**Kick-off: self-driving disinfection robot with mist and UV-C light**

Clinics, schools and laboratories order from our catalogue. They want rooms disinfected after hours without staff breathing the mist or standing in the light. We build service robots in a small workshop. Plan for 120 a year. We have no hardened mould tools, and two fitters assemble each robot with hand tools and a bench press.

**Getting about**
- No more than 600 mm long or wide; turns round in a 700 mm aisle.
- 0.6 m/s on level floors; climbs 1-in-12 ramps with a full tank.
- At most 65 kg without liquid. The handle takes 300 N straight down.

**Treatment**
- Carries 16 litres of disinfectant (dilute hydrogen peroxide) and gives at least 2.5 kg of mist an hour.
- At least 35 W of UV-C lamps, shining to both sides and sheltered from knocks in travel.
- Travels no taller than 1,300 mm, and sprays from at least 1,400 mm.

**Power**
- 24 V; 5 hours on a charge, treating for about two of them.
- Docks itself at our existing charging station: 25.2 V, 10 A, two sprung contacts 50 mm either side of the centreline and 62 mm above the floor.

**Safety**
- The lamps go out when a person comes within 3 m, without relying on software.
- An emergency stop within easy reach.
- Parts that close on each other under power leave at least 25 mm for a finger (ISO 13854).

**Use and service**
- A touch screen for a standing user.
- Cleaners fill and drain it without tools. A technician changes lamps on site with hand tools.
- Indoor use, in damp air during treatment.

# The design

## What the brief asks of the machine

I design for 73 kg: 57 kg of robot, by adding up the pieces, and 16 kg of liquid. These cases set the sizes:

- **Ramp, 1 in 12:** 73 × 9.81 × 0.083 = 59 N, plus about 14 N of rolling drag, so 73 N.
- **Handle:** 300 N down, 266 mm behind the middle.
- **Screen:** I assume a 200 N push by hand.
- **Energy:** about 80 W to drive and think, and 209 W more while treating. Two hours in five gives 80 + 0.4 × 209 = 164 W; I plan for 180 W.

## Main choices

| Question | Chosen | Alternative | Why it loses |
|---|---|---|---|
| Drive wheels | Two, at mid-length | Two, 150 mm further back | The front sweeps about 417 mm from the axle's middle, or some 830 mm across, in a 700 mm aisle |
| Wheel mounting | Sprung | Rigid | At a ramp's foot the wheels hang 7.6 mm in the air |
| Mast height | Lifting | Fixed | 1,400 mm spraying and 1,300 mm travelling exclude each other |
| Lift drive | Trapezoidal screw | Belt | About 62 N of mast and head falls when power fails, unless a brake is added |
| Mist source | In the body | In the head | Liquid and a 0.75 kg atomiser ride at the top, and a 6 A lead must follow the mast |

## Keeping the drive wheels on the floor

Four casters carry the body. Between them, two 150 mm hub motors run in sliders with 12 mm of drop and 10 mm of rise. At a ramp's foot the drop is 164 × 0.083 × 208/372 = 7.6 mm.

Each wheel has two springs of 1.44 N/mm, pressed 37 mm, so 53 N each. The wheel unit adds about 33 N. At the ramp's foot both wheels together press with 235 N, which gives 141 N of grip on a dry floor (friction 0.6) against the 73 N needed.

The climb takes 73/2 × 0.075 = 2.7 N m per wheel. Starting at 0.5 m/s² raises that to 4.1 N m. The motors are rated at 5 N m and peak at 12.

The wheel stands 44 mm outboard of its slider. Two hardened 12 mm posts and four ball bushings per slider carry that offset without jamming.

## A mast that hides its lamps

The lamp windows are 384 mm long, so I give the lift 400 mm. Lowered, only 13 mm of window shows above the collar. Raised, the whole window is clear. The robot then stands 1,170 to 1,570 mm high.

The mast is one 180 × 82 mm extrusion with three cells. The duct runs in the middle cell and the leads run in the dry outer cells. The flanks hold the lamps, behind quartz.

The duct occupies the centre, so the Tr12 × 3 screw stands 132 mm to one side. At 180 N it loads the two rail blocks, 62 mm apart, with 180 × 132/62 = 383 N each. An obstacle over the head's far edge adds 118 × 115/62 = 219 N, and about 600 N is still little for a 15 mm rail.

- **Torque:** 150 N × 3 mm/(2π × 0.35) = 0.20 N m. The 30 W gearmotor gives about 0.7 N m at 400 rpm.
- **Speed:** 400 × 3/60 = 20 mm/s.
- **Holding:** the screw locks itself while thread friction stays above about 0.09.
- **Limits:** the drive is held to 180 N going up and 0.4 of that going down. An obstacle above feels about 120 N. One below feels about 135 N, because the mast's weight adds.

## Liquid low, mist high

The HDPE tank holds roughly 16.9 litres, which leaves air over 16. Its floor falls 1 in 20 to the drain cock, on a closed-cell foam mat cut to the same slope. A peristaltic pump above the liquid feeds a PVC chamber with a six-disc atomiser rated at 3 kg/h, and runs backwards to empty it. A fan pushes the mist up a 50 mm riser and a 40 mm duct that slides inside it. Condensate runs back down the same way. Even at full height the duct's foot stays 24 mm below its seal.

A drip tray lies under tank, pump and chamber. The filler's lip is about 570 mm above the floor, behind a magnetic hatch. The tank drains by gravity to a quick coupling 120 mm up.

## Pieces, materials and processes

At 120 a year, moulds of modest strength pay for the large covers, and small complex covers are printed.

| Pieces | Material | Process | What it asks of the shape |
|---|---|---|---|
| Skirt, base band, shells, hatch, deck, head cap, mist pan, drip tray | ABS | Thermoformed, trimmed | Draft, even wall, openings cut afterwards |
| Collar, head bowl, fascia | ASA | Filament printed | A face to print on |
| Handle, screen housing | PETG | Filament printed | Handle layers run along the pull |
| Base plate, spine, carriage | S235 steel | Laser cut, bent | Clinch nuts for all threads |
| Top and body plates, electronics tray, top shelf | 5052 aluminium | Laser cut, some bent | Same, with clinch standoffs under the power board |
| Mast | 6063-T6 | Extruded, milled | Screw ports and grooves in the section |
| Sliders; frame posts | 6061-T6 | Milled; turned | Stock bar sizes |
| Tank | HDPE | Rotomoulded | Tapers both ways from its widest line |
| Chamber, ducts; lid, glands | PVC | Sawn pipe; turned | Joints fit the pipes' outsides |
| Charging contacts | Brass, nickel plated | Laser cut, rolled | One gentle curve |

Bought parts include motors, casters, rail, screw, battery, lidar, radars, lamps, quartz, atomiser, pump, fan, computers and screen.

## Leads that follow 400 mm of travel

The base harness climbs a lidded trunking on the spine. Lamp and camera leads leave the mast's back and hang in two free loops. Each wheel motor's lead swings in a free bow over a notch in the base plate.

The stop button and the hatch switch each open both stop relays. Four presence radars, wired in series, switch the lamps off by their own contacts.

## Building and reaching it again

Casters and wheel units go on the base plate, then driver, standoffs and the upper plates. Tray and chamber follow, then the lift as one unit, tank, electronics and mast. Base band and skirt go on from below, the body's covers come down over the frame, and battery and hatch go on last.

For a lamp, the mast goes up, two M3 screws free the flank's cover with its pane, and the head stays on. The battery slides out at the back.

## Check against the brief

- **Footprint 600 mm:** met, 538 × 538 mm with the handle.
- **700 mm aisle:** met, it sweeps about 580 mm.
- **1,300 mm travelling, 1,400 mm spraying:** met, 1,170 mm and about 1,560 mm.
- **0.6 m/s:** met, 0.7 m/s.
- **Ramp:** met by the sums on a dry floor. At a friction of 0.3, grip falls to about 70 N and the wheels may slip; to be tested. Starting on the ramp takes 73 + 37 = 110 N, so a tread must be found that keeps a friction of 110/235 = 0.47 on damp floors too.
- **65 kg:** met at about 57 kg, though my own budget was 50 kg.
- **Handle, 300 N:** to be tested. The upper bolts see about 340 N each, which M6 carries easily; the printed grip needs proof. With an empty tank the front casters stay down if the centre of gravity lies no more than about 40 mm behind the middle. Its place is still to be added up from the pieces; if it lies further back, weight must move forward.
- **16 litres:** met, by volume, as drawn. A level floor would give 17.5 litres. The slope that draining needs lifts the floor by 12 mm on average over 0.051 m², which takes 0.6 litres and leaves about 16.9; to be checked on the first tank.
- **2.5 kg/h:** to be tested. The atomiser is rated at 3 kg/h, but some of the mist condenses on its way up. That rating is for 24 V, and the battery averages 22.2 V: if output follows power, 3 × (22.2/24)² = 2.6 kg/h is left before any condenses. The atomiser needs a steady 24 V supply or more discs.
- **35 W of UV-C, sheltered:** met, 2 × 21 W, with 13 mm of quartz still showing in travel, 3.5 mm behind the cover's face and under a head that overhangs the flank by 25 mm.
- **5 hours:** met with a new battery at the planned 180 W. Lithium cells filled at 25.2 V average about 22.2 V, so 40 Ah would last only 4.9 h. The battery has 45 Ah and lasts 22.2 × 45/180 = 5.5 h, or 5.0 h once a tenth of its capacity is gone; after that it must be replaced. The blocking diode on the charge port keeps the cells a little under 25.2 V, and what that costs is to be worked out. With everything running at 300 W it lasts 3.3 h. Its 54 cells of 5 Ah, 21.7 mm thick and 70 mm long, stand on 135 × 203 mm in a case of 170 × 260 × 100 mm.
- **Docking:** contacts are at the given places; alignment to be tested.
- **Lamps out at 3 m:** the range is to be tested. The robot's software has no say: radars that allow for the robot's motion would need the wheels' speeds from the controller, and wrong ones could hide a person. These have no such input. They take the robot's own motion for a person, so the lamps burn only at rest. They are rated for 5 m but look through the covers. At 3 m an echo is (5/3)⁴ = 7.7 times as strong as at 5 m, and that is the reserve for what the covers swallow.
- **Emergency stop:** met, on the front at 851 mm.
- **25 mm for a finger:** met between camera housing and screen, with about 33 mm, but missed at the lamp windows: their upper edges, 3.5 mm deep, stop 13 mm above the collar. The panes must come flush, or the lift must stop 12 mm higher.
- **Touch screen:** met, a 12 inch panel sloping at about 990 mm. Neck and deck have yet to be calculated for the 200 N push.
- **Filling and draining without tools:** met. The cock's lip is 10 mm above the tank's lowest inside, because its welded flange needs the wall there. Over a level floor that would keep half a litre back; over the sloping one it keeps about 0.06 litres. The chamber holds another 0.55 litres. With the hatch still shut, the cleaner touches "Drain" on the screen, and the pump runs backwards and empties the chamber into the tank in 0.55/0.15 = 3.7 minutes. A diode across the chamber's upper float lets it bar only filling. Then the cleaner opens the hatch and the cock.
- **Lamp change on site:** met, with the head on.
- **Peroxide and damp air:** to be tested on the ABS and printed pieces.
- **120 a year without hardened moulds:** met for the moulds, since thermoforming and rotomoulding do without hardened ones. Whether two fitters with hand tools and a bench press keep up isn't shown; the hours per robot must be added up.

Two weak spots stay open. A square 10 mm sill needs a run-up with a full tank, because stiffer wheel springs would unload the casters. The buyer must say whether there are such sills; if so, the front casters need bigger wheels. The head ring's four screws have little room for scatter, and an occasional set may need easing, so their 3.4 mm holes in the head bowl must be widened before release.

Two more could hurt someone. There is no cliff sensor for stairs, so the map and the depth camera must keep the robot away from them. Floor sensors must stop it short of an edge without the map. They must look well past the covers: braking at 1.2 m/s² from 0.7 m/s takes 0.7²/(2 × 1.2) = 0.20 m, and the casters roll less than 0.1 m inside the covers. Their number and places, and how well they see dark and shiny floors, are to be worked out. The wheels have no holding brake, so with the main switch off it can roll on a slope. Both drive wheels need brakes that hold without power and can be released by hand for pushing. On the ramp each must hold 59/2 × 0.075 = 2.2 N m; room for them is to be found.

Both needs are missed: the model that follows has neither floor sensors nor wheel brakes, and release waits for them.

design.py (build123d, millimetres) builds the pieces and their assembly, and ends with product, the parts list, where each made piece names the folder of its shop programs. Its other words: bodies: what moves as one, the first standing still; joins: how the copies of a body hold; joints: a tree, each at 0 in the pose drawn; stops: copies that meet at the end of a range; couples: gears, screws, belts and cables; rolls: how it runs on the floor; springs: their two ends; cables: drawn only; order: each copy with the way it comes from, and how far; show: about six seconds of the product at work; along: threaded on before the wire is fixed; yearly: how many are made in a year; spec: the ratings, loads, sizes and flows of such a product; drives: what moves each axis; tools: tool points with their payload; unit: two parts of one bought reducer or screw. Part 1 of 5:

FILE: design.py
"""Mist and UV-C disinfection robot with a lifting mast. Front is -y, the robot's left is +x."""

import functools
import math

from build123d import *


# ---------------------------------------------------------------- outer sizes
WALL = 3  # formed ABS covers
BOND = 0.2  # glue line
SEAM = 0.1  # room for the scatter of a trimmed edge
# Rows of the skin: height, half width, front, rear, fullness of the oval.
SKIRT_ROWS = [(34, 243, -238, 238, 2.8), (42, 251, -245, 245, 2.8), (62, 261, -253, 253, 2.75), (90, 266.5, -257.5, 257.5, 2.7)]
BASE_ROWS = [(90, 266.5, -257.5, 257.5, 2.7), (214, 269, -260, 260, 2.7)]
BODY_ROWS = [
    (214, 269, -260, 260, 2.7), (250, 245, -240, 241, 2.7), (290, 220, -219, 217, 2.8), (320, 209, -209, 207, 2.85), (360, 204, -202, 204, 2.85),
    (440, 202, -200.5, 202, 2.85), (540, 201, -200, 200, 2.85), (720, 197.5, -196.5, 196, 2.82), (810, 195.7, -193.5, 193, 2.8), (880, 193.5, -184, 189, 2.75),
    (990, 185, -156, 182, 2.7)]
PARTING_DRAFT, PARTING_RUN = 0.024, 60  # slope with which the half shells leave their seam
SKIRT_Z, SKIRT_TOP, BASE_Z = 34, 89, 90
SLOT_Z, SLOT_TOP, SLOT_END = 188, 214, 7  # lidar slot
GUIDE_T, GUIDE_W = 4, 16  # lit edge over the slot
RANGER_ANGLES, RANGER_Z, RANGER_PITCH, RANGER_D = (11, 31, 51), 141, 22, 10
BLOCK_HALF, BLOCK_BACK = 126, -214  # charging block
CONTACT_Z, CONTACT_H, CONTACT_T, CONTACT_R, CONTACT_ARC = 62, 8, 2, 520, 10.8
DOOR_HALF, DOOR_Z, DOOR_TOP, DOOR_R, DOOR_GAP = 116, 72, 180, 4, 0.5  # battery door in the back of skirt and base band
# Side view (y, z) of the two edges of the black band.
BAND_LOW = [(-215, 529), (-197, 545), (-160, 580), (-120, 608), (-65, 632), (0, 655), (85, 683), (140, 699), (215, 716)]
BAND_HIGH = [(-215, 559), (-197, 570), (-160, 594), (-120, 616), (-65, 640), (0, 666), (85, 708), (140, 735), (215, 765)]
BAND = Location((0, 0, 655), (24, 0, 0))  # mean plane of the band
BAND_BELOW, BAND_ABOVE = 42, 36  # it laps behind both shells
BAND_SCREW_Z = 679
HATCH_Y, HATCH_Z, HATCH_TOP, HATCH_KNEE, HATCH_SLOPE, HATCH_R, HATCH_GAP = 50, 321, 660, 140, 19, 22, 2
VENT_D, VENT_PITCH, VENT_Z = 5, 7.5, 403  # air inlet of the blower in the hatch
BRACE = Location((0, 108, 503), (0, 0, -15))  # plane of the ends of the hatch's brace, which lies between the hinges and stops short of filler and tank
BRACE_H, BRACE_DEPTH, BRACE_LAP, BRACE_R, BRACE_CORNER, BRACE_DRAFT = 128, 12, 16, 3, 14, 3  # the mast's cable loops hang past it
BRACE_VENT_Z, BRACE_VENT_ANGLE, BRACE_VENT_D = 470, 170, 4  # lets the closed box breathe
SILL_Z, LINTEL_Z, SILL_HALF = (226, 347), (634, 688), 60  # straps that close the rear seam and seat the hatch
STRIP_EDGE = [(28, 214), (14, 226), (9, 252), (8, 310), (9, 384), (8, 456), (9, 495), (14, 530)]  # front view (x, z) of the light strip's edge
LENS_Z = (310, 456)
POD_W, POD_Z, POD_TOP, POD_OUT = 76, 530, 551, 5
LAP = 10  # flange of a trim piece behind the shells
FASCIA_HALF, FASCIA_Z, FASCIA_R, FASCIA_GAP, BROW_Z = 65, 687, 54, 0.4, 911
FASCIA_LEDGE, SNAPS_Z, SNAP_REACH, SNAP_W, SNAP_T, SNAP_BARB = 7, (760, 850), 18, 12, 1.8, 0.7  # the fascia is the door of the electronics
FASCIA_SCREWS, FASCIA_ARM_W, FASCIA_ARM_Z, FASCIA_WAY_D = [(-30, -133), (30, -133)], 12, 810, 8  # two screws under the screen hold it to the frame
STOP_Z, STOP_HOLE, STOP_HEAD = 851, 22.3, 40  # IEC 60947-5-1 panel cut-out
INDICATOR_Z, INDICATOR_W, INDICATOR_H, INDICATOR_T = 739, 6, 27, 5
DECK_TILT, DECK_Z = 13.5, 923
DECK = Location((0, 0, DECK_Z), (DECK_TILT, 0, 0))  # plane of the deck's seam
DECK_H, DECK_TOP_ROW, PANEL_T = 44, (141, -137, 106, 3.1), 2
SCREEN_W, SCREEN_D, SCREEN_R, SCREEN_Y, SCREEN_Z, SCREEN_H, GLASS_T = 296, 220, 18, -65, 66, 17, 2  # in the deck's plane
NECK_W, NECK_D, NECK_Y = 130, 90, -50
NECK_SCREWS = [(x, NECK_Y + y) for y in (-25, 25) for x in (-45, 45)]
NECK_BORE = 24  # cable way
HANDLE_HALF, HANDLE_TIP, HANDLE_R, HANDLE_TOP, HANDLE_GRIP, HANDLE_ROOT = 126, 278, 166, 945, 36, 866
HANDLE_BOLTS, HANDLE_BOSS, SLEEVE_D = [(x, z) for z in (899, 931) for x in (-80, 80)], 20, 8  # (x, z)
MAST_Y, MAST_W, MAST_D, MAST_FACE, MAST_SIDE, MAST_WALL = 104, 180, 82, 106, 58, 2.5
MAST_Z, MAST_TOP = 760, 1406  # its foot
WINDOW_W, WINDOW_Z = 29, (975, 1359)
COLLAR_Z, COLLAR_TOP, COLLAR_PLAY, COLLAR_WALL = 950, 1016, 1.5, 5
WIPER_T = 2
HEAD_R, RING_Z, CAP_Z, HEAD_TOP = 115, 1436, 1458, 1500
BOWL_PROFILE = [(0, 1392), (55, 1395), (96, 1404), (110, 1413), (HEAD_R, RING_Z)]
CAP_RIM, CAP_DOME = [(HEAD_R, CAP_Z), (110, 1471), (100, 1480)], [(100, 1480), (74, 1491), (44, 1498)]
NOZZLE_R, NOZZLE_Z, NOZZLE_TILT, NOZZLE_D, NOZZLE_BORE = 74, 1491, 18, 18, 13
CAMERA_Z, CAMERA_Y, CAMERA_D, CAMERA_FACE, LENS_PITCH, LENS_D = 1417, -12, 78, 70, 35, 18
SPOT_PITCH, SPOT_D = 40, 5  # fill light and range finder, over and under the lenses
LIFT_DOWN, LIFT_UP = 330, 70

UP = (Align.CENTER, Align.CENTER, Align.MIN)
DOWN = (Align.CENTER, Align.CENTER, Align.MAX)
CLEAR = {3: 3.4, 4: 4.5, 5: 5.5, 6: 6.6}  # ISO 273 medium
CLINCH = {3: 4.2, 4: 5.4, 5: 6.4, 6: 8.7}  # holes of the self-clinching nuts, which carry every thread in sheet


# ---------------------------------------------------------------- the skin
def row_at(rows, z):
    """The row at any height, on curves that pass through the given rows and never overshoot them."""
    def rate(i):
        return [(b - a) / (rows[i + 1][0] - rows[i][0]) for a, b in zip(rows[i][1:], rows[i + 1][1:])]

    def slope(i):
        return [2 * p * q / (p + q) if p * q > 0 else 0 for p, q in zip(rate(max(i - 1, 0)), rate(min(i, len(rows) - 2)))]

    if not rows[0][0] < z < rows[-1][0]:
        end = 0 if z <= rows[0][0] else len(rows) - 1
        return [v + s * (z - rows[end][0]) for v, s in zip(rows[end][1:], slope(end))]
    k = max(i for i, row in enumerate(rows) if row[0] <= z)
    h = rows[k + 1][0] - rows[k][0]
    t = (z - rows[k][0]) / h
    return [(1 + 2 * t) * (1 - t) ** 2 * a + t * (1 - t) ** 2 * h * p + t * t * (3 - 2 * t) * b + t * t * (t - 1) * h * q
            for a, b, p, q in zip(rows[k][1:], rows[k + 1][1:], slope(k), slope(k + 1))]


def oval(row, angle, z):
    """A point of a full oval; the angle runs from the front (0) over the robot's left (90) to the rear (180)."""
    half, front, rear, fullness = row
    s, c = math.sin(math.radians(angle)), -math.cos(math.radians(angle))
    r = (abs(s) ** fullness + abs(c) ** fullness) ** (-1 / fullness)
    return Vector(half * r * s, (front + rear) / 2 + (rear - front) / 2 * r * c, z)


def skirt_skin(z, angle):
    return oval(row_at(SKIRT_ROWS, z), angle, z)


def base_skin(z, angle):
    return oval(row_at(BASE_ROWS, z), angle, z)


def body_skin(z, angle):
    p = oval(row_at(BODY_ROWS, z), angle, z)
    return p + Vector(0, math.copysign(PARTING_DRAFT * PARTING_RUN / 3 * max(1 - abs(p.X) / PARTING_RUN, 0) ** 3, p.Y), 0)


@functools.cache
def deck_rim(angle):
    """Where the body meets the deck's plane, in that plane."""
    z = DECK_Z
    for _ in range(4):
        p = oval(row_at(BODY_ROWS, z), angle, z)
        z = DECK_Z + p.Y * math.tan(math.radians(DECK_TILT))
    return Vector(p.X, p.Y / math.cos(math.radians(DECK_TILT)), 0)


def deck_skin(z, angle):
    t = z / DECK_H
    rim, top = deck_rim(angle), oval(DECK_TOP_ROW, angle, 0)
    return rim + (top - rim) * (0.65 * t + 0.35 * t * t) + Vector(0, 0, z)


def normal(skin, z, angle):
    return (skin(z, angle + 0.1) - skin(z, angle - 0.1)).cross(skin(z + 0.1, angle) - skin(z - 0.1, angle)).normalized()


def under(skin, z, angle, depth):
    """(x, y) of the point at height z that lies depth under the skin."""
    h = z
    for _ in range(3 if depth else 0):
        n = normal(skin, h, angle)
        h = z + depth * n.Z
    p = skin(h, angle) - n * depth if depth else skin(z, angle)
    return round(p.X, 6), p.Y


def spot(skin, z, angle, depth=0):
    """A place depth under the skin: its z looks outward, its y upward."""
    n = normal(skin, z, angle)
    return Plane(skin(z, angle) - n * depth, x_dir=Vector(0, 0, 1).cross(n), z_dir=n).location


@functools.cache
def outline(skin, z, depth=0):
    with BuildSketch() as sketch:
        with BuildLine():
            Spline([under(skin, z, 180 + 9 * k, depth) for k in range(40)], periodic=True)
        make_face()
    return sketch.sketch


def steps(start, stop, count):
    return tuple(start + (stop - start) * k / count for k in range(count + 1))


@functools.cache
def filled(skin, heights, depth=0):
    """All that lies depth under the skin or deeper."""
    with BuildPart() as part:
        loft([Pos(0, 0, z) * outline(skin, z, depth) for z in heights])
    return part.part


@functools.cache
def half_wall(heights, outer=0, inner=WALL):
    """The left half of the body between two depths under its skin."""
    with BuildPart() as part:
        for z in heights:
            with BuildSketch(Plane.XY.offset(z)):
                with BuildLine():
                    a, b = [Spline([under(body_skin, z, angle, depth) for angle in steps(0, 180, 20)], tangents=[(1, PARTING_DRAFT), (-1, PARTING_DRAFT)])
                            for depth in (outer, inner)]
                    Line(a @ 0, b @ 0)
                    Line(a @ 1, b @ 1)
                make_face()
        loft()
    return part.part


@functools.cache
def patch(skin, heights, angles, outer, inner, ruled=False):
    """A piece of wall between two depths under a skin."""
    with BuildPart() as part:
        for z in heights:
            with BuildSketch(Plane.XY.offset(z)):
                with BuildLine():
                    a, b = [Spline([under(skin, z, angle, depth) for angle in angles]) for depth in (outer, inner)]
                    Line(a @ 0, b @ 0)
                    Line(a @ 1, b @ 1)
                make_face()
        loft(ruled=ruled)
    return part.part


def front_wall(heights, outer, inner):
    return patch(body_skin, heights, steps(-28, 28, 7), outer, inner)


def front_y(x, z):
    """Where the body's front lies at this place of the front view."""
    angle = 0
    for _ in range(8):
        angle += (x - body_skin(z, angle).X) / 3.6
    return body_skin(z, angle).Y


LOWER_STEPS, UPPER_STEPS, BAND_STEPS = steps(170, 786, 28), steps(540, 990, 15), steps(490, 810, 8)
SKIRT_STEPS = steps(SKIRT_Z, SKIRT_TOP, 10)


def other_side(part):
    with BuildPart() as twin:
        add(part)
        mirror(about=Plane.YZ, mode=Mode.REPLACE)
    return twin.part


def across(sketch):
    """A side view (y, z), drawn out through the whole robot."""
    with BuildPart() as part:
        with BuildSketch(Plane.YZ):
            add(sketch)
        extrude(amount=300, both=True)
    return part.part


def from_front(sketch, start=-300, stop=-100):
    """A front view (x, z), drawn out from y = start to stop."""
    with BuildPart() as part:
        with BuildSketch(Plane.XZ.offset(-stop)):
            add(sketch)
        extrude(amount=stop - start)
    return part.part


def band_side(edge, to):
    """Side view of all between one edge of the band and the height to."""
    with BuildSketch() as sketch:
        with BuildLine():
            Spline(edge)
            Polyline(edge[0], (edge[0][0], to), (edge[-1][0], to), edge[-1])
        make_face()
    return sketch.sketch


def hatch_view(inset=0):
    front, low, top = HATCH_Y + inset, HATCH_Z + inset, HATCH_TOP - inset
    with BuildSketch() as sketch:
        Polygon((front, low), (280, low), (280, top), (HATCH_KNEE, top), (front, top - (HATCH_KNEE - front) * math.tan(math.radians(HATCH_SLOPE))), align=None)
        fillet(sketch.vertices().filter_by(lambda v: v.X < 200), HATCH_R - inset)
    return sketch.sketch


def strip_view(grow=0):
    """Front view of the light strip with the sensor pod on top of it."""
    edge = [(x + grow * (2 if z == SLOT_TOP else 1), z) for x, z in STRIP_EDGE]
    with BuildSketch() as sketch:
        with BuildLine():
            Spline(edge)
            Polyline(edge[0], (edge[0][0] + 24, 200), (0, 200), (0, 600), (POD_W / 2 + grow, 600), (POD_W / 2 + grow, POD_Z - grow), (edge[-1][0], POD_Z - grow))
            if grow:
                Line((edge[-1][0], POD_Z - grow), edge[-1])
        make_face()
        fillet(sketch.vertices().filter_by(lambda v: abs(v.X - POD_W / 2 - grow) < 0.01 and v.Y < 590), 6 + grow)
        mirror(about=Plane.YZ)
    return sketch.sketch


def fascia_view(grow=0):
    with BuildSketch() as sketch:
        with Locations((0, FASCIA_Z - grow)):
            RectangleRounded(2 * (FASCIA_HALF + grow), 400, FASCIA_R + grow, align=(Align.CENTER, Align.MIN))
    return sketch.sketch


def mast_view(grow=0):
    """Plan of the mast: flat faces, bevels, and flat flanks for the lamp windows."""
    corners = [(MAST_FACE / 2, -MAST_D / 2), (MAST_W / 2, -MAST_SIDE / 2), (MAST_W / 2, MAST_SIDE / 2), (MAST_FACE / 2, MAST_D / 2)]
    with BuildSketch() as sketch:
        Polygon(*corners, *[(-x, -y) for x, y in corners], align=None)
        fillet(sketch.vertices(), 5)
        if grow:
            offset(amount=grow)
    return sketch.sketch


def bore(place, d, depth):
    """A hole from this place down its own -z."""
    with Locations(place):
        Cylinder(d / 2, depth, align=DOWN, mode=Mode.SUBTRACT)


def facing(at, way, x_dir=None):
    return Plane(at, x_dir=x_dir, z_dir=way).location


def ring(radius, count, first=0):
    return [(radius * math.cos(math.radians(first + 360 * k / count)), radius * math.sin(math.radians(first + 360 * k / count))) for k in range(count)]


def grid(xs, ys):
    return [(x, y) for y in ys for x in xs]


def both(v):
    return -v, v


# ---------------------------------------------------------------- running gear and chassis, all hidden but wheels and casters
TRACK, WHEEL_D, WHEEL_W, AXLE_D, AXLE_FLATS = 384, 150, 45, 14, 12
CASTER_TRAIL, CASTER_D, CASTER_HOLES = 14, 50, 38
CASTERS = [(s * x, y) for x, y in ((101, -178), (143, 194)) for s in both(1)]  # the rear pair stands wide against swaying, and far back against a lean on the handle
CASTER_SEAT, REAR_WELL_TOP = 52, 52  # lobes of the base plate over the rear casters; their wells end just over the wheels
PLATE_Z, PLATE_T, TOP_T, BODY_T, PLATE_INSET = 70, 4, 3, 4, 22  # base, top and body plates; the base band slides up past the first
PLATE_TOP, TOP_Z, FLOOR = PLATE_Z + PLATE_T, SLOT_Z - TOP_T, SLOT_TOP + BODY_T
SKIRT_SCREWS = [(s * x, y) for x, y in ((185, -140), (185, 140)) for s in both(1)]
COUNTERSINK_M6 = 13.6  # ISO 10642
SKIRT_WHEEL_WELL, SKIRT_CASTER_WELL = (58, 150), 86
STANDOFFS, STANDOFF_D = [(s * x, y) for x, y in ((108, -84), (125, 95), (100, 194)) for s in both(1)], 14
SLIDER_X, SLIDER_W, SLIDER_L, SLIDER_Z, SLIDER_H, LUG_L = 148, 30, 120, 91, 79, 48
AXLE_Z, CAP_T, CAP_SCREWS = WHEEL_D / 2, 6, grid(both(8), both(14))
SLIDER_TOP = SLIDER_Z + SLIDER_H
POST_Y, POST_D, BUSH_D, BUSH_L = 46, 12, 21, 30  # linear ball bushings LM12UU, two on each post
GUIDE_POSTS = grid(both(SLIDER_X), both(POST_Y))
WHEEL_DOWN, WHEEL_UP, BUFFER_D, BUFFER_T = 12, 10, 26, 5
AXLE_END, LEAD_RISE, LEAD_RUN = SLIDER_X - SLIDER_W / 2 - 4, 109, (95, 136)  # a motor's lead leaves its axle, rises at this x, and swings free to a clip at (x, z)
LEAD_NOTCH_X, LEAD_NOTCH_W, LEAD_D = 97, 30, 6  # the notch keeps the base plate clear of it over the whole travel
SPRING_Y, SPRING_SEAT, SPRING_POCKET = 17, 95, 22
SPRINGS = grid(both(SLIDER_X), both(SPRING_Y))
SPRING_D, SPRING_WIRE, SPRING_COILS, SPRING_FITTED, SPRING_FREE = 21, 2, 16, TOP_Z - SPRING_SEAT, 127
BATTERY, BATTERY_Y, BATTERY_STRAPS, BATTERY_FOOT = (170, 260, 100), 2, (-50, 55), 100  # it slides out rearward, under its straps
BATTERY_SOCKETS, BATTERY_PLATE_T, BATTERY_PLATE_W, BATTERY_PLATE_LEG = [(x, 83) for x in both(45)], 3, 36, 82
PLATE_REAR, EAR_X, EAR_Y, EAR_W, EAR_TOP = 210, 101, 222, 24, 148  # two ears of the base plate carry battery plate and door
BATTERY_PLATE_Z, DOOR_SCREW_Z, DOOR_BOSS, DOOR_SEAT = 96, 135, 18, 6
STOP_BUSH_D, STOP_BUSH_L = 12, 20
BATTERY_STOPS = [(x, BATTERY_Y - (BATTERY[1] + STOP_BUSH_D) / 2) for x in both(50)]
CHARGE_WAY, CHARGE_WAY_D = (-100, 122), 20
STRAP_T, STRAP_W, PAD_T, PAD_GAP = 1.5, 25, 4, 3
FLANGE_T = 2  # mounting flanges of the bought units
DRIVER, DRIVER_Y, DRIVER_HOLES = (150, 88, 31), -186, grid(both(70), both(30))
DRIVER_SOCKETS = {"right": -48, "CAN": -24, "logic": 0, "supply": 24, "left": 48}  # x of its keyed sockets
DRIVER_SOCKET_Y = DRIVER[1] / 2 - 20
LIDAR_Y, LIDAR_Z, LIDAR_D, LIDAR_HOLES, LIDAR_HANGERS = -178, 168, 76, grid(both(20), both(20)), grid(both(57), both(20))
BAND_BLOCK_ANGLES, BAND_BLOCK_SCREW = (-140, -40, 40, 140), 11
LINER = [(-262, 8.5), (-243, 8.5), (-105, -104), (105, -104), (243, 8.5), (262, 8.5)]
LINER_T, LINER_TABS = 1, both(60)
HARNESS, HARNESS_D = (174, 96), 40  # the cables' way through top and body plate
OUTLET_ANGLE, OUTLET_Z, OUTLET_D, OUTLET_L = -150, 120, 18, 26  # coupling of the drain hose, in the back of the base band

# ---------------------------------------------------------------- frame and lift
SPINE_Y, SPINE_T, SPINE_HALF, SPINE_BACK, SPINE_TOP = 27, 2.5, 100, 72, 969  # inner faces of the channel
SPINE_FEET, SPINE_TOE, GUSSET_BACK, GUSSET_Z = grid(both(90), (46, 114)), 82, 124, (300, 385)
SPINE_OUT = SPINE_HALF + SPINE_T
FLANGE_HOLES = (44, 62)  # y of the screws in the spine's flanges
TRUNK, TRUNK_WALL, TRUNK_Y, TRUNK_Z = (25, 40), 1.5, 50, (412, 700)  # trunking on the left flange: it carries the harness past the lift
TRUNK_HOLES = [(TRUNK_Y, z) for z in steps(TRUNK_Z[0] + 24, TRUNK_Z[1] - 24, 2)]
CLAMP, CLAMP_WALL, CLAMP_X, CLAMP_SCREW_Y = (10, 40, 22), 2, 144, 76  # holds the harness on the motor bracket
RAIL_Z, RAIL_L, RAIL_PITCH, BLOCK_L, BLOCK_H, BLOCK_HOLES = 412, 550, 60, 61.4, 28, grid(both(13), both(13))  # HGR15 rail, HGH15CA blocks
RAIL_HOLES, RAIL_SEAT = [RAIL_Z + 35 + RAIL_PITCH * k for k in range(9)], 9.7
BLOCKS_Z = (793, 855)
CARRIAGE_T, CARRIAGE_Y, CARRIAGE_TOP, CARRIAGE_HALF = 4, SPINE_Y + BLOCK_H, 876, 54
MAST_TIES = [(x, BLOCKS_Z[1]) for x in both(44)]  # (x, z) of the screws that tie the mast to the top of the carriage
LIFT_BUFFER_X = 14.5
LIFT_BUFFERS = (BLOCKS_Z[0] - LIFT_DOWN - (BLOCK_L + STOP_BUSH_D) / 2, BLOCKS_Z[1] + LIFT_UP + (BLOCK_L + STOP_BUSH_D) / 2)
LIMIT_X, LIMITS_Z, LIMIT_HOLES, LIMIT_SEAT = -31, (439, 939), both(9), 16  # the carriage passes 3 over the switches, which trip 7 and more before the buffers
SCREW_AT, SCREW_D, SCREW_LEAD, JOURNAL_D = (132, 102), 12, 3, 8  # Tr12 x 3
NUT_D, NUT_L, NUT_FLANGE, NUT_FLANGE_T, NUT_HOLES = 22, 28, 42, 8, ring(16, 4, 45)
SETTING_D = 5  # M4 holes with play: nut and housings settle on the screw at the ends of the stroke, and are then tightened
BRACKET_T, BRACKET_Y, BRACKET_X = 3, (33, 124), 157
MOTOR_Z, FOOT_BEARING_Z, TOP_BEARING_Z = 310, 366, 846  # faces that motor and bearing housings stand on
MOTOR_BRACKET_HOLES, TOP_BRACKET_HOLES = grid(FLANGE_HOLES, (327, 349)), grid(FLANGE_HOLES, (858, 873))
MOTOR_HOLES, MOTOR_PILOT = ring(14, 4), 22
BEARING_D, BEARING_W, HOUSING_D, HOUSING_H, HOUSING_LIP, HOUSING_HOLES = 22, 7, 44, 18, 18, ring(16.5, 4, 45)  # 608
BEARING_SEAT = BEARING_D + 0.02  # H7: the foot pair is clamped, the top bearing floats 3.5 each way
COUPLING_Z, COUPLING_D, COUPLING_L, COUPLING_DISC, COUPLING_SCREWS, SHAFT_FLAT = 318, 20, 33, 4, (324, 345), 3.5
LOCK_NUT_D, LOCK_NUT_H, LOCK_THREAD = 16, 7, 10  # M8 x 1
FRAME_POSTS, FRAME_POST_D = [(x, -128) for x in both(132)], 16
TRAY_Z, SHELF_Z, TRAY_T, SHELF_T, TRAY_SCREWS = 655, 880, 2, 4, both(70)
TRAY_SCREW_Z, SHELF_SCREW_Z = TRAY_Z + 50, SHELF_Z + 17  # a straight driver passes over board and computer
TRAY_WAY, SHELF_WAY, WAY_D = (-160, -12), (0, -60), 30  # cable ways
BAR_Z, BAR_H, BAR_T = 916, 64, 4
BAR_SCREWS = grid(FLANGE_HOLES, (BAR_Z - 22, BAR_Z + 22))
RADAR, RADAR_HOLES, RADAR_X, RADAR_Y, RADAR_Z = (40, 30, 10), both(25), 154, -27, 856  # they look through the shell: one to each flank, one to the rear, one ahead
FRONT_RADAR, SHELF_FRONT = (90, -150), -140
SCREEN_BRACKET_HALF, SCREEN_BRACKET_RUN, SCREEN_FEET, SCREEN_WAY_D = 58, (-97, -3), grid(both(42), (-118, 2)), 22
COMPUTER, COMPUTER_AT, COMPUTER_HOLES = (116, 110, 42), (-78, -55), grid(both(45), both(60))
BOARD, BOARD_AT, BOARD_T, BOARD_LIFT = (164, 120), (78, -52), 1.6, 10
BOARD_HOLES = [*grid(both(BOARD[0] / 2 - 5), both(BOARD[1] / 2 - 5)), (0, 12)]  # the fifth post stands between the fuses
PLUGS = {  # keyed sockets on the board
    **{name: (x, 53) for name, x in (("pump", -66), ("tank level", -55), ("leak", -43), ("low limit", -31), ("high limit", -19), ("atomiser", -7), ("chamber level", 6),
                                     ("blower", 18), ("hatch", 30), ("lift", 47), ("driver", 64))},
    **{name: (x, -53) for name, x in (("right ballast", -66), ("left ballast", -56), ("lights", -45), ("indicator", -33), ("stop", -20), ("rangers", -6),
                                      ("right radar", 9), ("left radar", 25), ("rear radar", 41), ("front radar", 57))},
    "battery": (74, 30), "wheels": (74, -34), "computer": (-75, 0)}
BALLASTS, BALLAST, BALLAST_HOLES = [(x, -146) for x in both(52)], (84, 28, 22), both(46)
SPEAKERS, SPEAKER_D, SPEAKER_HOLE = [(x, NECK_Y) for x in both(100)], 50, 52  # in the deck's plane, under the screen
GRILLE, GRILLE_D = [(0, 0), *ring(6, 6), *ring(12, 12), *ring(18, 18)], 3.5

# ---------------------------------------------------------------- liquid and mist
TANK_PLAN = [(170, 16), (-110, 16), (-110, 124), (-178, 124), (-178, -54), (-70, -166), (70, -166), (170, -62)]
DRIP_PLAN = [(177, 23), (80, 23), (80, 204), (-80, 204), (-80, 23), (-103, 23), (-103, 156), (-185, 156), (-185, -57), (-73, -173), (73, -173), (177, -65)]
DRIP_T, DRIP_H, DRIP_DRAFT, MAT_T = 2, 30, 2.5, 5  # the tray lies under tank, filler, pump, hoses and chamber
DRIP_FLOOR = FLOOR + DRIP_T
DRAIN, DRAIN_D, DRAIN_WALL, DRAIN_TOP = (-121, 138), 12, 1, DRIP_FLOOR + 24  # PVC standpipe: the tray holds spills, and only a flood is led past the battery
LEAK_SENSOR, LEAK_SENSOR_Y = (30, 10, 8), 188  # under the chamber's overflow
TANK_Z, TANK_H, TANK_WALL, TANK_DRAFT = DRIP_FLOOR + MAT_T, 345, 4, 1.2
TANK_TOP, LOBE_X = TANK_Z + TANK_H, (TANK_PLAN[2][0] + TANK_PLAN[3][0]) / 2
FILLER_Y, FILLER_DROP, FILLER_HOLE, FILLER_BORE, FILLER_L = 98, 22, 36, 32, 35
COCK_Z, COCK_HOLE, COCK_BORE, SPOUT_AT, SPOUT_L = 18, 12, 6.5, 17, 15
HOSE_AT, HOSE_D, HOSE_BARB, HOSE_HOLE, HOSE_SQUEEZE = (LOBE_X, 137.5), 12, 8.6, 16, 0.4  # hose 8 x 12, from the cock down through the tray to the outlet
TANK_PORTS, TANK_PORT_D, FLOAT_D, FLOAT_L = [(LOBE_X, -40), (LOBE_X, 10)], 25, 22, 25  # suction tube, level switch
TANK_STRAPS, TANK_STRAP_Y, TANK_STRAP_FOOT, TANK_STRAP_SCREW = both(48), -178, -192, TANK_TOP + 22
CHAMBER_D, CHAMBER_WALL, CHAMBER_FLOOR, CHAMBER_TOP = 125, 3.7, DRIP_FLOOR + 17, 361  # PVC pipe to EN ISO 1452, which is true on its outside only
FLOOR_SOCKET, FLOOR_SOCKET_D, FLOOR_THREAD, ROD_THREAD = 12, CHAMBER_D + 0.4, 9, 17
LID_D, LID_T, LID_SKIRT, LID_SKIRT_D, LID_THREAD, GASKET_T, GASKET_GAP = 150, 18, 5, CHAMBER_D + 1, 10, 2, 1.7
LID_Z = CHAMBER_TOP + GASKET_GAP
LID_TOP, TIE_RODS = LID_Z + LID_T, ring(69, 4, 45)
RISER_D, RISER_WALL, RISER_TOP, RISER_SOCKET = 50, 2.4, 852, 14  # PVC pipe; unclipped, it slides up the mast duct, and the lid comes out by the hatch
DUCT_D, DUCT_WALL, DUCT_Z, PIPE_LEAD = 40, 2, 765, 1  # PVC pipe; it runs inside the riser, so condensate drips back into the chamber
CLIP_T, CLIP_HALF, CLIP_GROOVE, CLIP_SCREWS = 1.5, 37, (RISER_D - 2, 2), [(x, -19) for x in both(30)]
GLAND_D, GLAND_SOCKET, GLAND_H, SEAL_CORD, SEAL_W, SEAL_DEPTH = 60, 12, 14, 2.5, 3.3, 7  # each O-ring lies 7 under the mouth of its bore
BLOWER_AT, BLOWER, BLOWER_HOLES, AIR_D, AIR_MOUTH = (0, 46), (40, 40, 28), grid(both(16), both(16)), 25, 36
HOOD_H, HOOD_WALL, HOOD_MOUTH, HOOD_MOUTH_Y, FILTER = 14, 2, (84, 40), 194, (76, 32, 10)  # the blower breathes outside air only
INLET_SEAL, INLET_SEAL_GAP = (6, 4), 3  # width and thickness of the foam tape between hood and hatch
LID_PORTS, LID_PORT_D, LID_PORT_PITCH = [(-50, 12), (-35, 33)], 10, 1  # M10 x 1: liquid inlet, atomiser's lead
LEVEL_PORT, LEVEL_PORT_D, LEVEL_PORT_PITCH = (40, 19), 24, 1.5  # M24 x 1.5: the float passes it
BAFFLE_SCREWS, BAFFLE_DROP, BAFFLE_T, ATOMISER_HOLES = [(x, -42) for x in both(14)], 14, 1, both(50)
ATOMISER_H, LIQUID_Z = 34, CHAMBER_FLOOR + 70  # 40 over the discs
ATOMISER_LEAD_D, ATOMISER_LEAD_Z = 6, 417  # 2 x 1 mm2; it bends over its gland and passes under the carriage's lowest place
OVERFLOW_Z, OVERFLOW_D = LIQUID_Z + 24, 12
SERVICE_X, SERVICE_Y, SERVICE_W, SERVICE_TOP = 126, 130, 56, 418  # on the dry side, across from the filler; it ends 8 under the carriage's lowest place
SERVICE_RIB_X, SERVICE_RIB = 94, [(148, SERVICE_TOP), (191, 260)]  # its gusset, and that gusset's edge (y, z)
INTERLOCK_Z, SWITCH_Z, SERVICE_HOLES, PLUNGER = 396, 350, both(21), 48.5
PUMP_Y, PUMP_Z = 53, 628  # over the liquid's level, so a split hose can't siphon
PULL_ANGLE, PULL_Z, PULL_D, PULL_DEPTH = -148, 420, 25, 16  # blind finger cup, by which the hatch is opened
CATCHES_Z, CATCH, MAGNET = (356, 580), (18, 22, 13), (10, 3)  # at the hatch's right edge
HINGES_Z, HINGE_Y, HINGE_DEPTH, HINGE_OPEN = (425, 580), 28, 10, 90  # at its left edge; the axis lies inside the shell, ahead of the seam
HINGE_PIN, HINGE_PLAY, HINGE_H, HINGE_T, HINGE_EYE, HINGE_FLOOR, HINGE_BOW = (4, 40), 0.3, 23.4, 10, 9, 2, 26  # the arm bows round the shell's edge
HINGE_STOP, HINGE_FOOT = 3, (10, 80)  # from the axis to the face on which the arm stops; thickness and length of the arm's foot
HINGE_PAD, HINGE_PAD_Z, HINGE_RIB = (-26, 18), (330, 605), (-19, -9)  # the block's pad and rib, in y from the axis; they run from the flare to the band
LAMP_X, LAMP_Z, LAMP_L, LAMP_D, LAMP_BASE = 71, 956, 436, 15, (18.5, 30)  # G10q tube GPH436T5L/4P
LAMP_PINS, LAMP_PIN = grid(both(3.2), both(4)), (2.3, 7)
REFLECTOR, REFLECTOR_T = [(72, -31.8), (72, -23), (57, -10), (57, 10), (72, 23), (72, 31.8)], 0.8
MAST_WEB_X, MAST_WEB_T = 34, 2  # two webs: duct and gland run in the middle cell, the leads in the dry cells beside it
MAST_EXIT, MAST_EXIT_D = (61, 800), 12  # (x, z) of each dry cell's way out through the mast's back
HOLDERS_Z, LAMP_LEAD_Z, LAMP_LEAD_D = (LAMP_Z - 10, LAMP_Z + 12, LAMP_Z + LAMP_L - 12), LAMP_Z - 44, 10  # socket and two clips; the tube is free lengthwise
QUARTZ = (3, WINDOW_W + 10, WINDOW_Z[1] - WINDOW_Z[0] + 12)
TAPE_T, FLANK_T, CUTTER_R = 1, 5, 3.2  # each pane is bonded flat behind its lamp cover, which lies flush in a rebate of the flank
COVER_W, COVER_Z, COVER_T, COVER_GAP = 50, 952, 2.5, 0.3  # its foot clears the collar with the mast up; its top tucks into the head
COVER_SCREWS = [(y, COVER_Z + 8) for y in both(17)]  # (y, z), inside the collar as the mast stands
LAMP_WAY, LAMP_WAY_Z, LAMP_NOTCH, LAMP_NOTCH_Z = 44, 967, 21, 955  # lifted 8 out of its socket, a tube comes straight out here
PANE_X = MAST_W / 2 - COVER_T - TAPE_T - QUARTZ[0] / 2


# ---------------------------------------------------------------- covers of the base
def skirt_openings():
    """Plan of what is routed out of the skirt: wheel wells, the front casters' wells and the notch of the charging block."""
    with BuildSketch() as sketch:
        with Locations([(x, 0) for x in both(TRACK / 2)]):
            RectangleRounded(*SKIRT_WHEEL_WELL, 12)
        with Locations(CASTERS[:2]):
            Circle(SKIRT_CASTER_WELL / 2)
        with Locations((0, BLOCK_BACK)):
            RectangleRounded(2 * BLOCK_HALF, 80, 9, align=(Align.CENTER, Align.MAX))
    return sketch.sketch


def door_view(inset=0):
    with BuildSketch() as sketch:
        with Locations((0, DOOR_Z + inset)):
            Rectangle(2 * (DOOR_HALF - inset), DOOR_TOP - DOOR_Z - 2 * inset, align=(Align.CENTER, Align.MIN))
        fillet(sketch.vertices().group_by(Axis.Y)[-1], DOOR_R - inset)
    return sketch.sketch


def door_opening(inset=0):
    return from_front(door_view(inset), PLATE_REAR, 300)


def make_skirt():
    with BuildPart() as part:
        add(filled(skirt_skin, SKIRT_STEPS))
        for x, y in CASTERS[2:]:
            bore(Pos(x, y, REAR_WELL_TOP), SKIRT_CASTER_WELL, REAR_WELL_TOP)
        add(filled(skirt_skin, steps(SKIRT_Z + WALL, SKIRT_TOP + 1, 10), WALL), mode=Mode.SUBTRACT)
        extrude(skirt_openings(), 100, mode=Mode.SUBTRACT)
        for x, y in SKIRT_SCREWS:
            bore(Pos(x, y, SKIRT_Z + WALL), CLEAR[4], WALL)
        bore(Pos(*DRAIN, SKIRT_Z + WALL), DRAIN_D + 4, WALL)
        add(door_opening(), mode=Mode.SUBTRACT)
    return part.part


def contact_place(side):
    """Middle of a contact's face; its -y looks outward, and its +x toward its round end."""
    return Location((side * 50, -252.6, CONTACT_Z), (0, 0, side * 4)) * Rot(0, 90 - 90 * side, 0)


def contact_strip(grow=0, out=0):
    with BuildPart() as part:
        with BuildSketch(Plane.XZ):
            with Locations((CONTACT_R - CONTACT_T, 0)):
                Rectangle(CONTACT_T + out, CONTACT_H + 2 * grow, align=(Align.MIN, Align.CENTER))
        revolve(axis=Axis.Z, revolution_arc=CONTACT_ARC + grow / 4)
    with BuildPart() as placed:
        add(Pos(0, CONTACT_R) * Rot(0, 0, -90 - (CONTACT_ARC + grow / 4) / 2) * part.part)
        with BuildSketch(Plane.XZ):
            with Locations((CONTACT_R * math.sin(math.radians(CONTACT_ARC / 2)) - CONTACT_H / 2 - 0.2, 0)):
                Rectangle(CONTACT_H, 2 * CONTACT_H, align=(Align.MIN, Align.CENTER))
                Circle(CONTACT_H / 2 + grow + 0.01, mode=Mode.SUBTRACT)
        extrude(amount=10, both=True, mode=Mode.SUBTRACT)
    return placed.part


def make_contact():
    return contact_strip()


def make_charging_block():
    half = BLOCK_HALF - BOND
    with BuildPart() as room:
        add(filled(skirt_skin, steps(SKIRT_Z + WALL, SKIRT_TOP + 1, 10), 5))
    with BuildPart() as part:
        add(filled(skirt_skin, SKIRT_STEPS))
        with BuildSketch():
            with Locations((0, BLOCK_BACK - BOND)):
                RectangleRounded(2 * half, 80, 9 - BOND, align=(Align.CENTER, Align.MAX))
            with Locations(CASTERS):
                Circle(SKIRT_CASTER_WELL / 2, mode=Mode.SUBTRACT)
        extrude(amount=100, mode=Mode.INTERSECT)
        add(room.part, mode=Mode.SUBTRACT)
        with Locations((0, BLOCK_BACK - 4, SKIRT_Z + WALL - 1)):  # tongue that is bonded on the skirt's floor
            Box(100, 6, 4, align=UP)
        with Locations((0, BLOCK_BACK + 5, SKIRT_Z + WALL + BOND)):
            Box(100, 18, 3 - BOND, align=UP)
        for side in both(1):
            add(contact_place(side) * contact_strip(BOND, 4), mode=Mode.SUBTRACT)
            bore(contact_place(side) * Rot(90, 0, 0), 5, 12)  # lead
    return part.part


RANGERS = [spot(base_skin, RANGER_Z, angle) for angle in (*[-a for a in RANGER_ANGLES], *RANGER_ANGLES)]
OUTLET = spot(base_skin, OUTLET_Z, OUTLET_ANGLE)


def make_base_band():
    with BuildPart() as part:
        add(filled(base_skin, (BASE_Z, SLOT_TOP - BOND)))
        add(filled(base_skin, (BASE_Z - 1, SLOT_TOP + 1), WALL), mode=Mode.SUBTRACT)
        with Locations((0, SLOT_END, SLOT_Z)):
            Box(600, 300, 40, align=(Align.CENTER, Align.MAX, Align.MIN), mode=Mode.SUBTRACT)
        for place in RANGERS:
            for y in both(RANGER_PITCH / 2):
                bore(place * Pos(0, y, 1), RANGER_D + 0.4, 6)
        bore(OUTLET * Pos(0, 0, 1), OUTLET_D + 0.5, 6)
        add(door_opening(), mode=Mode.SUBTRACT)
    return part.part


def door_skin(z, angle):
    return (skirt_skin if z < BASE_Z else base_skin)(z, angle)


def make_battery_door():
    heights, angles = (DOOR_Z, (DOOR_Z + BASE_Z) / 2, BASE_Z + 1, DOOR_TOP), steps(150, 210, 10)
    with BuildPart() as bosses:
        with Locations([facing((x, EAR_Y, DOOR_SCREW_Z), (0, 1, 0)) for x in both(EAR_X)]):
            Cylinder(DOOR_BOSS / 2, 40, align=UP)
        add(patch(door_skin, heights, angles, WALL / 2, 45, True), mode=Mode.INTERSECT)
    with BuildPart() as part:
        add(patch(door_skin, heights, angles, 0, WALL, True))
        add(door_opening(DOOR_GAP), mode=Mode.INTERSECT)
        add(bosses.part)
        for x in both(EAR_X):
            bore(facing((x, EAR_Y + 40, DOOR_SCREW_Z), (0, 1, 0)), CLEAR[5], 40)
            bore(facing((x, EAR_Y + 40, DOOR_SCREW_Z), (0, 1, 0)), 11, 40 - DOOR_SEAT)
    return part.part


def slot_ring(outer, inner):
    with BuildPart() as part:
        with BuildSketch():
            add(outline(base_skin, SLOT_TOP, outer))
            add(outline(base_skin, SLOT_TOP, inner), mode=Mode.SUBTRACT)
            with Locations((0, SLOT_END - 0.5)):
                Rectangle(600, 300, align=(Align.CENTER, Align.MIN), mode=Mode.SUBTRACT)
        extrude(amount=GUIDE_T)
    return part.part


def make_slot_light_guide():
    return slot_ring(0, GUIDE_W)


def make_slot_led_strip():
    return slot_ring(GUIDE_W + 0.5, GUIDE_W + 3)


# ---------------------------------------------------------------- covers of the body
@functools.cache
def make_lower_shell_left():
    with BuildPart() as part:
        add(half_wall(LOWER_STEPS))
        split(bisect_by=Plane.XY.offset(SLOT_TOP + SEAM), keep=Keep.TOP)
        split(bisect_by=Plane.YZ.offset(SEAM), keep=Keep.TOP)
        add(across(band_side(BAND_LOW, 800)), mode=Mode.SUBTRACT)
        add(across(hatch_view()), mode=Mode.SUBTRACT)
        add(from_front(strip_view()), mode=Mode.SUBTRACT)
    return part.part


def make_lower_shell_right():
    return other_side(make_lower_shell_left())


VENTS = grid([VENT_PITCH * (k - 4.5) for k in range(10)], [VENT_Z + VENT_PITCH * (k - 1.5) for k in range(4)])
PULL = spot(body_skin, PULL_Z, PULL_ANGLE)


def make_hatch():
    with BuildPart() as part:
        add(half_wall(LOWER_STEPS))
        add(across(hatch_view(HATCH_GAP)), mode=Mode.INTERSECT)
        with BuildSketch(Plane.XZ.offset(-220)):
            with Locations([p for p in VENTS if p[0] > 0]):
                Circle(VENT_D / 2)
        extrude(amount=40, mode=Mode.SUBTRACT)
        mirror(about=Plane.YZ)
        bore(PULL * Pos(0, 0, 1), PULL_D, WALL + 3)
    return part.part


BRACE_VENT = BRACE.inverse() * spot(body_skin, BRACE_VENT_Z, BRACE_VENT_ANGLE, BRACE_DEPTH)


@functools.cache
def brace_body():
    """All that lies ahead of the brace's bonded face."""
    heights, depth = steps(380, 620, 4), WALL + BOND + SEAM
    with BuildPart() as pan:
        with BuildSketch(Plane.YZ) as window:
            with Locations((BRACE_LAP, 0)):
                Trapezoid(BRACE_H - 2 * BRACE_LAP, 120, 90 - BRACE_DRAFT, rotation=90, align=(Align.CENTER, Align.MAX))
            fillet(window.vertices(), BRACE_CORNER)
        extrude(amount=300, both=True)
        add(BRACE.inverse() * filled(body_skin, heights, depth + BRACE_DEPTH), mode=Mode.SUBTRACT)
    with BuildPart() as part:
        add(BRACE.inverse() * filled(body_skin, heights, depth))
        add(pan.part, mode=Mode.SUBTRACT)
        fillet(part.edges(Select.NEW), BRACE_R + WALL)
        floor = part.faces().filter_by(GeomType.BSPLINE).sort_by(SortBy.AREA)[-2]
        fillet(floor.edges(), BRACE_R)
    return part.part


def make_hatch_brace():
    """A pan, bonded all round inside the hatch: the two make a closed box that doesn't twist. Built in the plane of its ends."""
    with BuildPart() as part:
        add(brace_body())
        Box(500, 200, BRACE_H, align=(Align.CENTER, Align.MIN, Align.CENTER), mode=Mode.INTERSECT)
        offset(amount=-WALL, openings=part.faces().filter_by(GeomType.PLANE).sort_by(SortBy.AREA)[-3:])
        bore(BRACE_VENT, BRACE_VENT_D, 3 * WALL)
    return part.part

def make_hatch_pull():
    r = PULL_D / 2 - 0.1
    return turned([(0, -PULL_DEPTH), (r - 0.5, -PULL_DEPTH), (r, 0.5 - PULL_DEPTH), (r, 0), (r + 2.5, 0), (r + 1.5, 1.5), (r - 3, 1.5), (r - 3, -1), (r - 1.2, -1), (r - 1.2, 1.2 - PULL_DEPTH), (0, 1.2 - PULL_DEPTH)])


def seam_strap(span):
    """Bonded behind both lower shells across their rear seam; it laps behind the hatch."""
    with BuildPart() as part:
        add(patch(body_skin, LOWER_STEPS, steps(158, 202, 12), WALL + BOND, 2 * WALL + BOND))
        with Locations((0, 200, span[0])):
            Box(2 * SILL_HALF, 120, span[1] - span[0], align=UP, mode=Mode.INTERSECT)
    return part.part


def make_hatch_sill():
    return seam_strap(SILL_Z)


def make_hatch_lintel():
    return seam_strap(LINTEL_Z)


BAND_DEPTH = WALL + BOND
BAND_SCREW = facing((under(body_skin, BAND_SCREW_Z, 90, BAND_DEPTH)[0] - 0.15, 0, BAND_SCREW_Z), (1, 0, 0))
POD_LEAD, POD_LEAD_D = (14, 541), 10  # hole for the sensor's plug behind the pod


@functools.cache
def make_band_left():
    """Built in the band's own plane."""
    with BuildPart() as wall:
        add(half_wall(BAND_STEPS, BAND_DEPTH, BAND_DEPTH + WALL))
        with Locations(BAND_SCREW * Pos(0, 0, 0.5)):
            CounterSinkHole(CLEAR[4] / 2, 5, 5, 90)
        bore(facing((POD_LEAD[0], -200, POD_LEAD[1]), (0, -1, 0)), POD_LEAD_D, 15)
    with BuildPart() as part:
        add(BAND.inverse() * wall.part)
        with Locations((SEAM, 0, -BAND_BELOW)):
            Box(300, 600, BAND_BELOW + BAND_ABOVE, align=(Align.MIN, Align.CENTER, Align.MIN), mode=Mode.INTERSECT)
    return part.part


def make_band_right():
    return other_side(make_band_left())


def handle_boss_place(x, z, y=230):
    return facing((x, y, z), (0, 1, 0))


def make_upper_shell():
    """It narrows upward by 1.1 degrees, the draft of its tool."""
    with BuildPart() as part:
        add(filled(body_skin, UPPER_STEPS))
        add(filled(body_skin, UPPER_STEPS, WALL), mode=Mode.SUBTRACT)
        add(across(band_side(BAND_HIGH, 500)), mode=Mode.SUBTRACT)
        split(bisect_by=Plane(DECK), keep=Keep.BOTTOM)
        add(from_front(fascia_view()), mode=Mode.SUBTRACT)
        with Locations([handle_boss_place(x, z) for x, z in HANDLE_BOLTS]):
            Cylinder((HANDLE_BOSS + 1) / 2, 70, align=DOWN, mode=Mode.SUBTRACT)
    return part.part


def trim(face, flange, heights, low, high):
    """A piece that fills a front view flush with the skin, with a flange behind the shells."""
    with BuildPart() as back:
        add(front_wall(heights, WALL + BOND, WALL + 2.4))
        add(from_front(flange), mode=Mode.INTERSECT)
    with BuildPart() as part:
        add(front_wall(heights, 0, WALL + 1))
        add(from_front(face), mode=Mode.INTERSECT)
        add(back.part)
        split(bisect_by=Plane.XY.offset(low), keep=Keep.TOP)
        split(bisect_by=Plane.XY.offset(high), keep=Keep.BOTTOM)
    return part.part


def strip_flange(low, high):
    with BuildSketch() as sketch:
        with Locations((0, low)):
            Rectangle(2 * (STRIP_EDGE[3][0] + LAP + 2), high - low, align=(Align.CENTER, Align.MIN))
    return sketch.sketch


def make_strip_foot():
    return trim(strip_view(-BOND), strip_flange(FLOOR + 8, 400), LOWER_STEPS, SLOT_TOP + BOND, LENS_Z[0])


def make_strip_lens():
    return trim(strip_view(-BOND), strip_flange(300, 500), LOWER_STEPS, LENS_Z[0] + BOND, LENS_Z[1] - BOND)


POD_FACE, POD_BACK = -200 - POD_OUT, -197.5
DEPTH_SENSOR = (58, 16, 6)


def make_sensor_pod():
    """The pod and the dark top of the light strip."""
    middle = (POD_Z + POD_TOP) / 2
    with BuildPart() as part:
        add(trim(strip_view(-BOND), strip_flange(400, 512), LOWER_STEPS, LENS_Z[1], POD_Z + 4))
        with Locations((0, POD_BACK, 514)):  # room for the band
            Box(100, 10, 30, align=(Align.CENTER, Align.MIN, Align.MIN), mode=Mode.SUBTRACT)
        with BuildSketch(Plane.XZ.offset(-POD_BACK)):
            with Locations((0, middle + BOND)):
                RectangleRounded(POD_W - 2 * BOND, POD_TOP - POD_Z, 6)
        extrude(amount=POD_BACK - POD_FACE)
        with BuildSketch(Plane.XZ.offset(-POD_FACE)):
            with Locations((0, middle + 1)):
                RectangleRounded(DEPTH_SENSOR[0] + 2 * BOND, DEPTH_SENSOR[1] + 2 * BOND, 2)
        extrude(amount=-DEPTH_SENSOR[2], mode=Mode.SUBTRACT)
        bore(facing((POD_LEAD[0], -200, POD_LEAD[1]), (0, -1, 0)), POD_LEAD_D, 15)
    return part.part


def make_depth_sensor():
    with BuildPart() as part:
        with BuildSketch():
            RectangleRounded(*DEPTH_SENSOR[:2], 1.8)
        extrude(amount=DEPTH_SENSOR[2])
    return part.part


STOP = spot(body_skin, STOP_Z, 0)
INDICATOR = spot(body_skin, INDICATOR_Z, 0)
FASCIA_STOP = -117  # in the deck's plane, under the top panel


def deck_wall(outer, inner, low=0):
    with BuildPart() as part:
        add(filled(deck_skin, steps(low, DECK_H - outer, 5), outer))
        add(filled(deck_skin, steps(low - 1, DECK_H - inner, 5), inner), mode=Mode.SUBTRACT)
    return part.part


def fascia_notch(grow=0):
    with BuildSketch() as sketch:
        with Locations((0, FASCIA_STOP + grow)):
            RectangleRounded(2 * (FASCIA_HALF + grow), 120, 9 + grow, align=(Align.CENTER, Align.MAX))
    return sketch.sketch


def shoulder(gap):
    """What fills the notch in the deck's shoulder."""
    with BuildPart() as part:
        add(deck_wall(0, WALL + 1))
        extrude(fascia_notch(-gap), DECK_H, mode=Mode.INTERSECT)
    return DECK * part.part


SNAP_X = FASCIA_HALF - FASCIA_LEDGE
SNAPS = [(s, front_y(SNAP_X, z), z) for z in SNAPS_Z for s in both(1)]


def fascia_arm(x, y):
    """Side view of a gusseted arm that lies on the top shelf: it leads push and pull on the stop button into the frame."""
    angle, seat = math.degrees(abs(x) / BODY_ROWS[-2][1]), SHELF_Z + SHELF_T
    wall = [(front_y(x, z) + WALL / 2, z) for z in steps(FASCIA_ARM_Z, SHELF_Z - 6, 3)]
    slope = [((p := (DECK * Pos(deck_skin(h, angle))).position).Y + WALL, p.Z) for h in steps(3, 30, 3)]
    back, knee = y + FASCIA_ARM_W / 2, FRONT_RADAR[1] + 4
    with BuildSketch() as sketch:
        Polygon(*wall[::-1], (wall[0][0] + WALL, FASCIA_ARM_Z), (knee, seat - 8), (knee, seat), (back - 1, seat), (back, seat + 1), (back, slope[-1][1]), *slope[::-1], align=None)
    return sketch.sketch


def make_fascia():
    with BuildPart() as part:
        add(front_wall(UPPER_STEPS, 0, WALL + SEAM))
        add(from_front(fascia_view(-FASCIA_GAP)), mode=Mode.INTERSECT)
        split(bisect_by=Plane(DECK), keep=Keep.BOTTOM)
        add(shoulder(FASCIA_GAP))
        for x, y in FASCIA_SCREWS:
            with BuildSketch(Plane.YZ.offset(x)):
                add(fascia_arm(x, y))
            extrude(amount=FASCIA_ARM_W / 2, both=True)
        split(bisect_by=Plane.XY.offset(BROW_Z - FASCIA_GAP), keep=Keep.BOTTOM)
        drill_down(FASCIA_SCREWS, CLEAR[4], BROW_Z, BROW_Z - SHELF_Z)
        with Locations(STOP * Pos(0, 0, 0.5)):  # flat lands for the button's bezel and nut
            Cylinder(17, 6.5, align=DOWN)
        bore(STOP * Pos(0, 0, 1), STOP_HOLE, 10)
        with BuildSketch(Plane(INDICATOR).offset(1)):
            SlotOverall(INDICATOR_H + 2 * BOND, INDICATOR_W + 2 * BOND, rotation=90)
        extrude(amount=-10, mode=Mode.SUBTRACT)
        for s, y, z in SNAPS:  # snap arms, led in at 23 degrees and out at 45
            flank, end = SNAP_X - BOND, y + SNAP_REACH
            arm = [(flank - SNAP_T, y + 1.5), (flank, y + 1.5), (flank, end - BOND), (SNAP_X + SNAP_BARB, end + SNAP_BARB), (SNAP_X + SNAP_BARB, end + 1.5), (SNAP_X - 1, end + 5.5), (flank - SNAP_T, end + 5.5)]
            with BuildSketch(Plane.XY.offset(z)):
                Polygon(*[(s * a, b) for a, b in arm[::s]], align=None)
            extrude(amount=SNAP_W / 2, both=True)
    return part.part


def make_fascia_frame():
    # bonded behind the upper shell: the ledge of the fascia, a rib, and the lugs that its arms catch on
    with BuildPart() as rib:
        add(front_wall(UPPER_STEPS, WALL + 1, SNAP_REACH - 2))
        add(from_front(fascia_view(5 - FASCIA_LEDGE)), mode=Mode.INTERSECT)
    with BuildPart() as part:
        add(front_wall(UPPER_STEPS, WALL + BOND, 2 * WALL))
        add(from_front(fascia_view(LAP)), mode=Mode.INTERSECT)
        add(rib.part)
        add(from_front(fascia_view(-FASCIA_LEDGE)), mode=Mode.SUBTRACT)
        split(bisect_by=Plane(DECK).offset(-5), keep=Keep.BOTTOM)
        with Locations([(s * (SNAP_X + 2), y + SNAP_REACH, z) for s, y, z in SNAPS]):
            Box(4, SNAP_REACH - 5.2, SNAP_W + 2, align=(Align.CENTER, Align.MAX, Align.CENTER))
    return part.part


def make_brow():
    with BuildPart() as part:
        add(shoulder(BOND))
        with Locations([(x, y, BROW_Z - 1) for x, y in FASCIA_SCREWS]):  # tubes that guide the fascia's screws
            Cylinder(FASCIA_ARM_W / 2, DECK_H, align=UP)
        split(bisect_by=Plane(DECK).offset(DECK_H), keep=Keep.BOTTOM)
        split(bisect_by=Plane.XY.offset(BROW_Z), keep=Keep.TOP)
        drill_down(FASCIA_SCREWS, FASCIA_WAY_D, BROW_Z + DECK_H, DECK_H)
    return part.part


def collar_room(grow):
    """The upright way of the collar, seen from the deck's plane."""
    with BuildPart() as part:
        with BuildSketch(Plane.XY.offset(900)):
            with Locations((0, MAST_Y)):
                add(mast_view(COLLAR_PLAY + COLLAR_WALL + grow))
        extrude(amount=150)
    return DECK.inverse() * part.part


def neck_holes(top, depth, way=NECK_BORE):
    drill_down(NECK_SCREWS, CLEAR[5], top, depth)
    bore(Pos(0, NECK_Y, top), way, depth)


def make_deck():
    """Built in the deck's plane."""
    with BuildPart() as part:
        add(deck_wall(0, WALL))
        neck_holes(DECK_H + 1, WALL + 2)
        drill_down(SPEAKERS, SPEAKER_HOLE, DECK_H + 1, WALL + 2)
        split(bisect_by=Plane.XY.offset(SEAM), keep=Keep.TOP)
        extrude(fascia_notch(), DECK_H + 1, mode=Mode.SUBTRACT)
        add(collar_room(BOND), mode=Mode.SUBTRACT)
    return part.part


def make_top_panel():
    tilt = math.radians(DECK_TILT)
    collar = section(Pos(0, 0, -DECK_H - PANEL_T / 2) * collar_room(0.6), Plane.XY)
    with BuildPart() as part:
        with BuildSketch():
            add(outline(deck_skin, DECK_H))
            add(collar, mode=Mode.SUBTRACT)
            with Locations(SPEAKERS), Locations(GRILLE):
                Circle(GRILLE_D / 2, mode=Mode.SUBTRACT)
            with Locations([(x, (y + (DECK_H + PANEL_T / 2) * math.sin(tilt)) / math.cos(tilt)) for x, y in FASCIA_SCREWS]):
                Circle(FASCIA_WAY_D / 2 + 0.5, mode=Mode.SUBTRACT)
        extrude(amount=PANEL_T)
        neck_holes(PANEL_T, PANEL_T)
    return part.part


def make_collar():
    with BuildPart() as part:
        extrude(mast_view(COLLAR_PLAY + COLLAR_WALL), COLLAR_TOP - COLLAR_Z)
        chamfer(part.edges().group_by(Axis.Z)[-1], 1)
        extrude(mast_view(COLLAR_PLAY), COLLAR_TOP - COLLAR_Z, mode=Mode.SUBTRACT)
        with BuildSketch(Plane.XY.offset(COLLAR_TOP - COLLAR_Z)):  # seat of the wiper
            add(mast_view(COLLAR_PLAY + 2.7))
        extrude(amount=-WIPER_T, mode=Mode.SUBTRACT)
    return part.part


def make_wiper():
    with BuildPart() as part:
        with BuildSketch():
            add(mast_view(COLLAR_PLAY + 2.5))
            add(mast_view(0.2), mode=Mode.SUBTRACT)
        extrude(amount=WIPER_T)
    return part.part


HANDLE_BAR_Y = 166  # rear face of the steel bar that the handle is bolted to
HANDLE_SEAT = 196  # where its bolts' heads bear
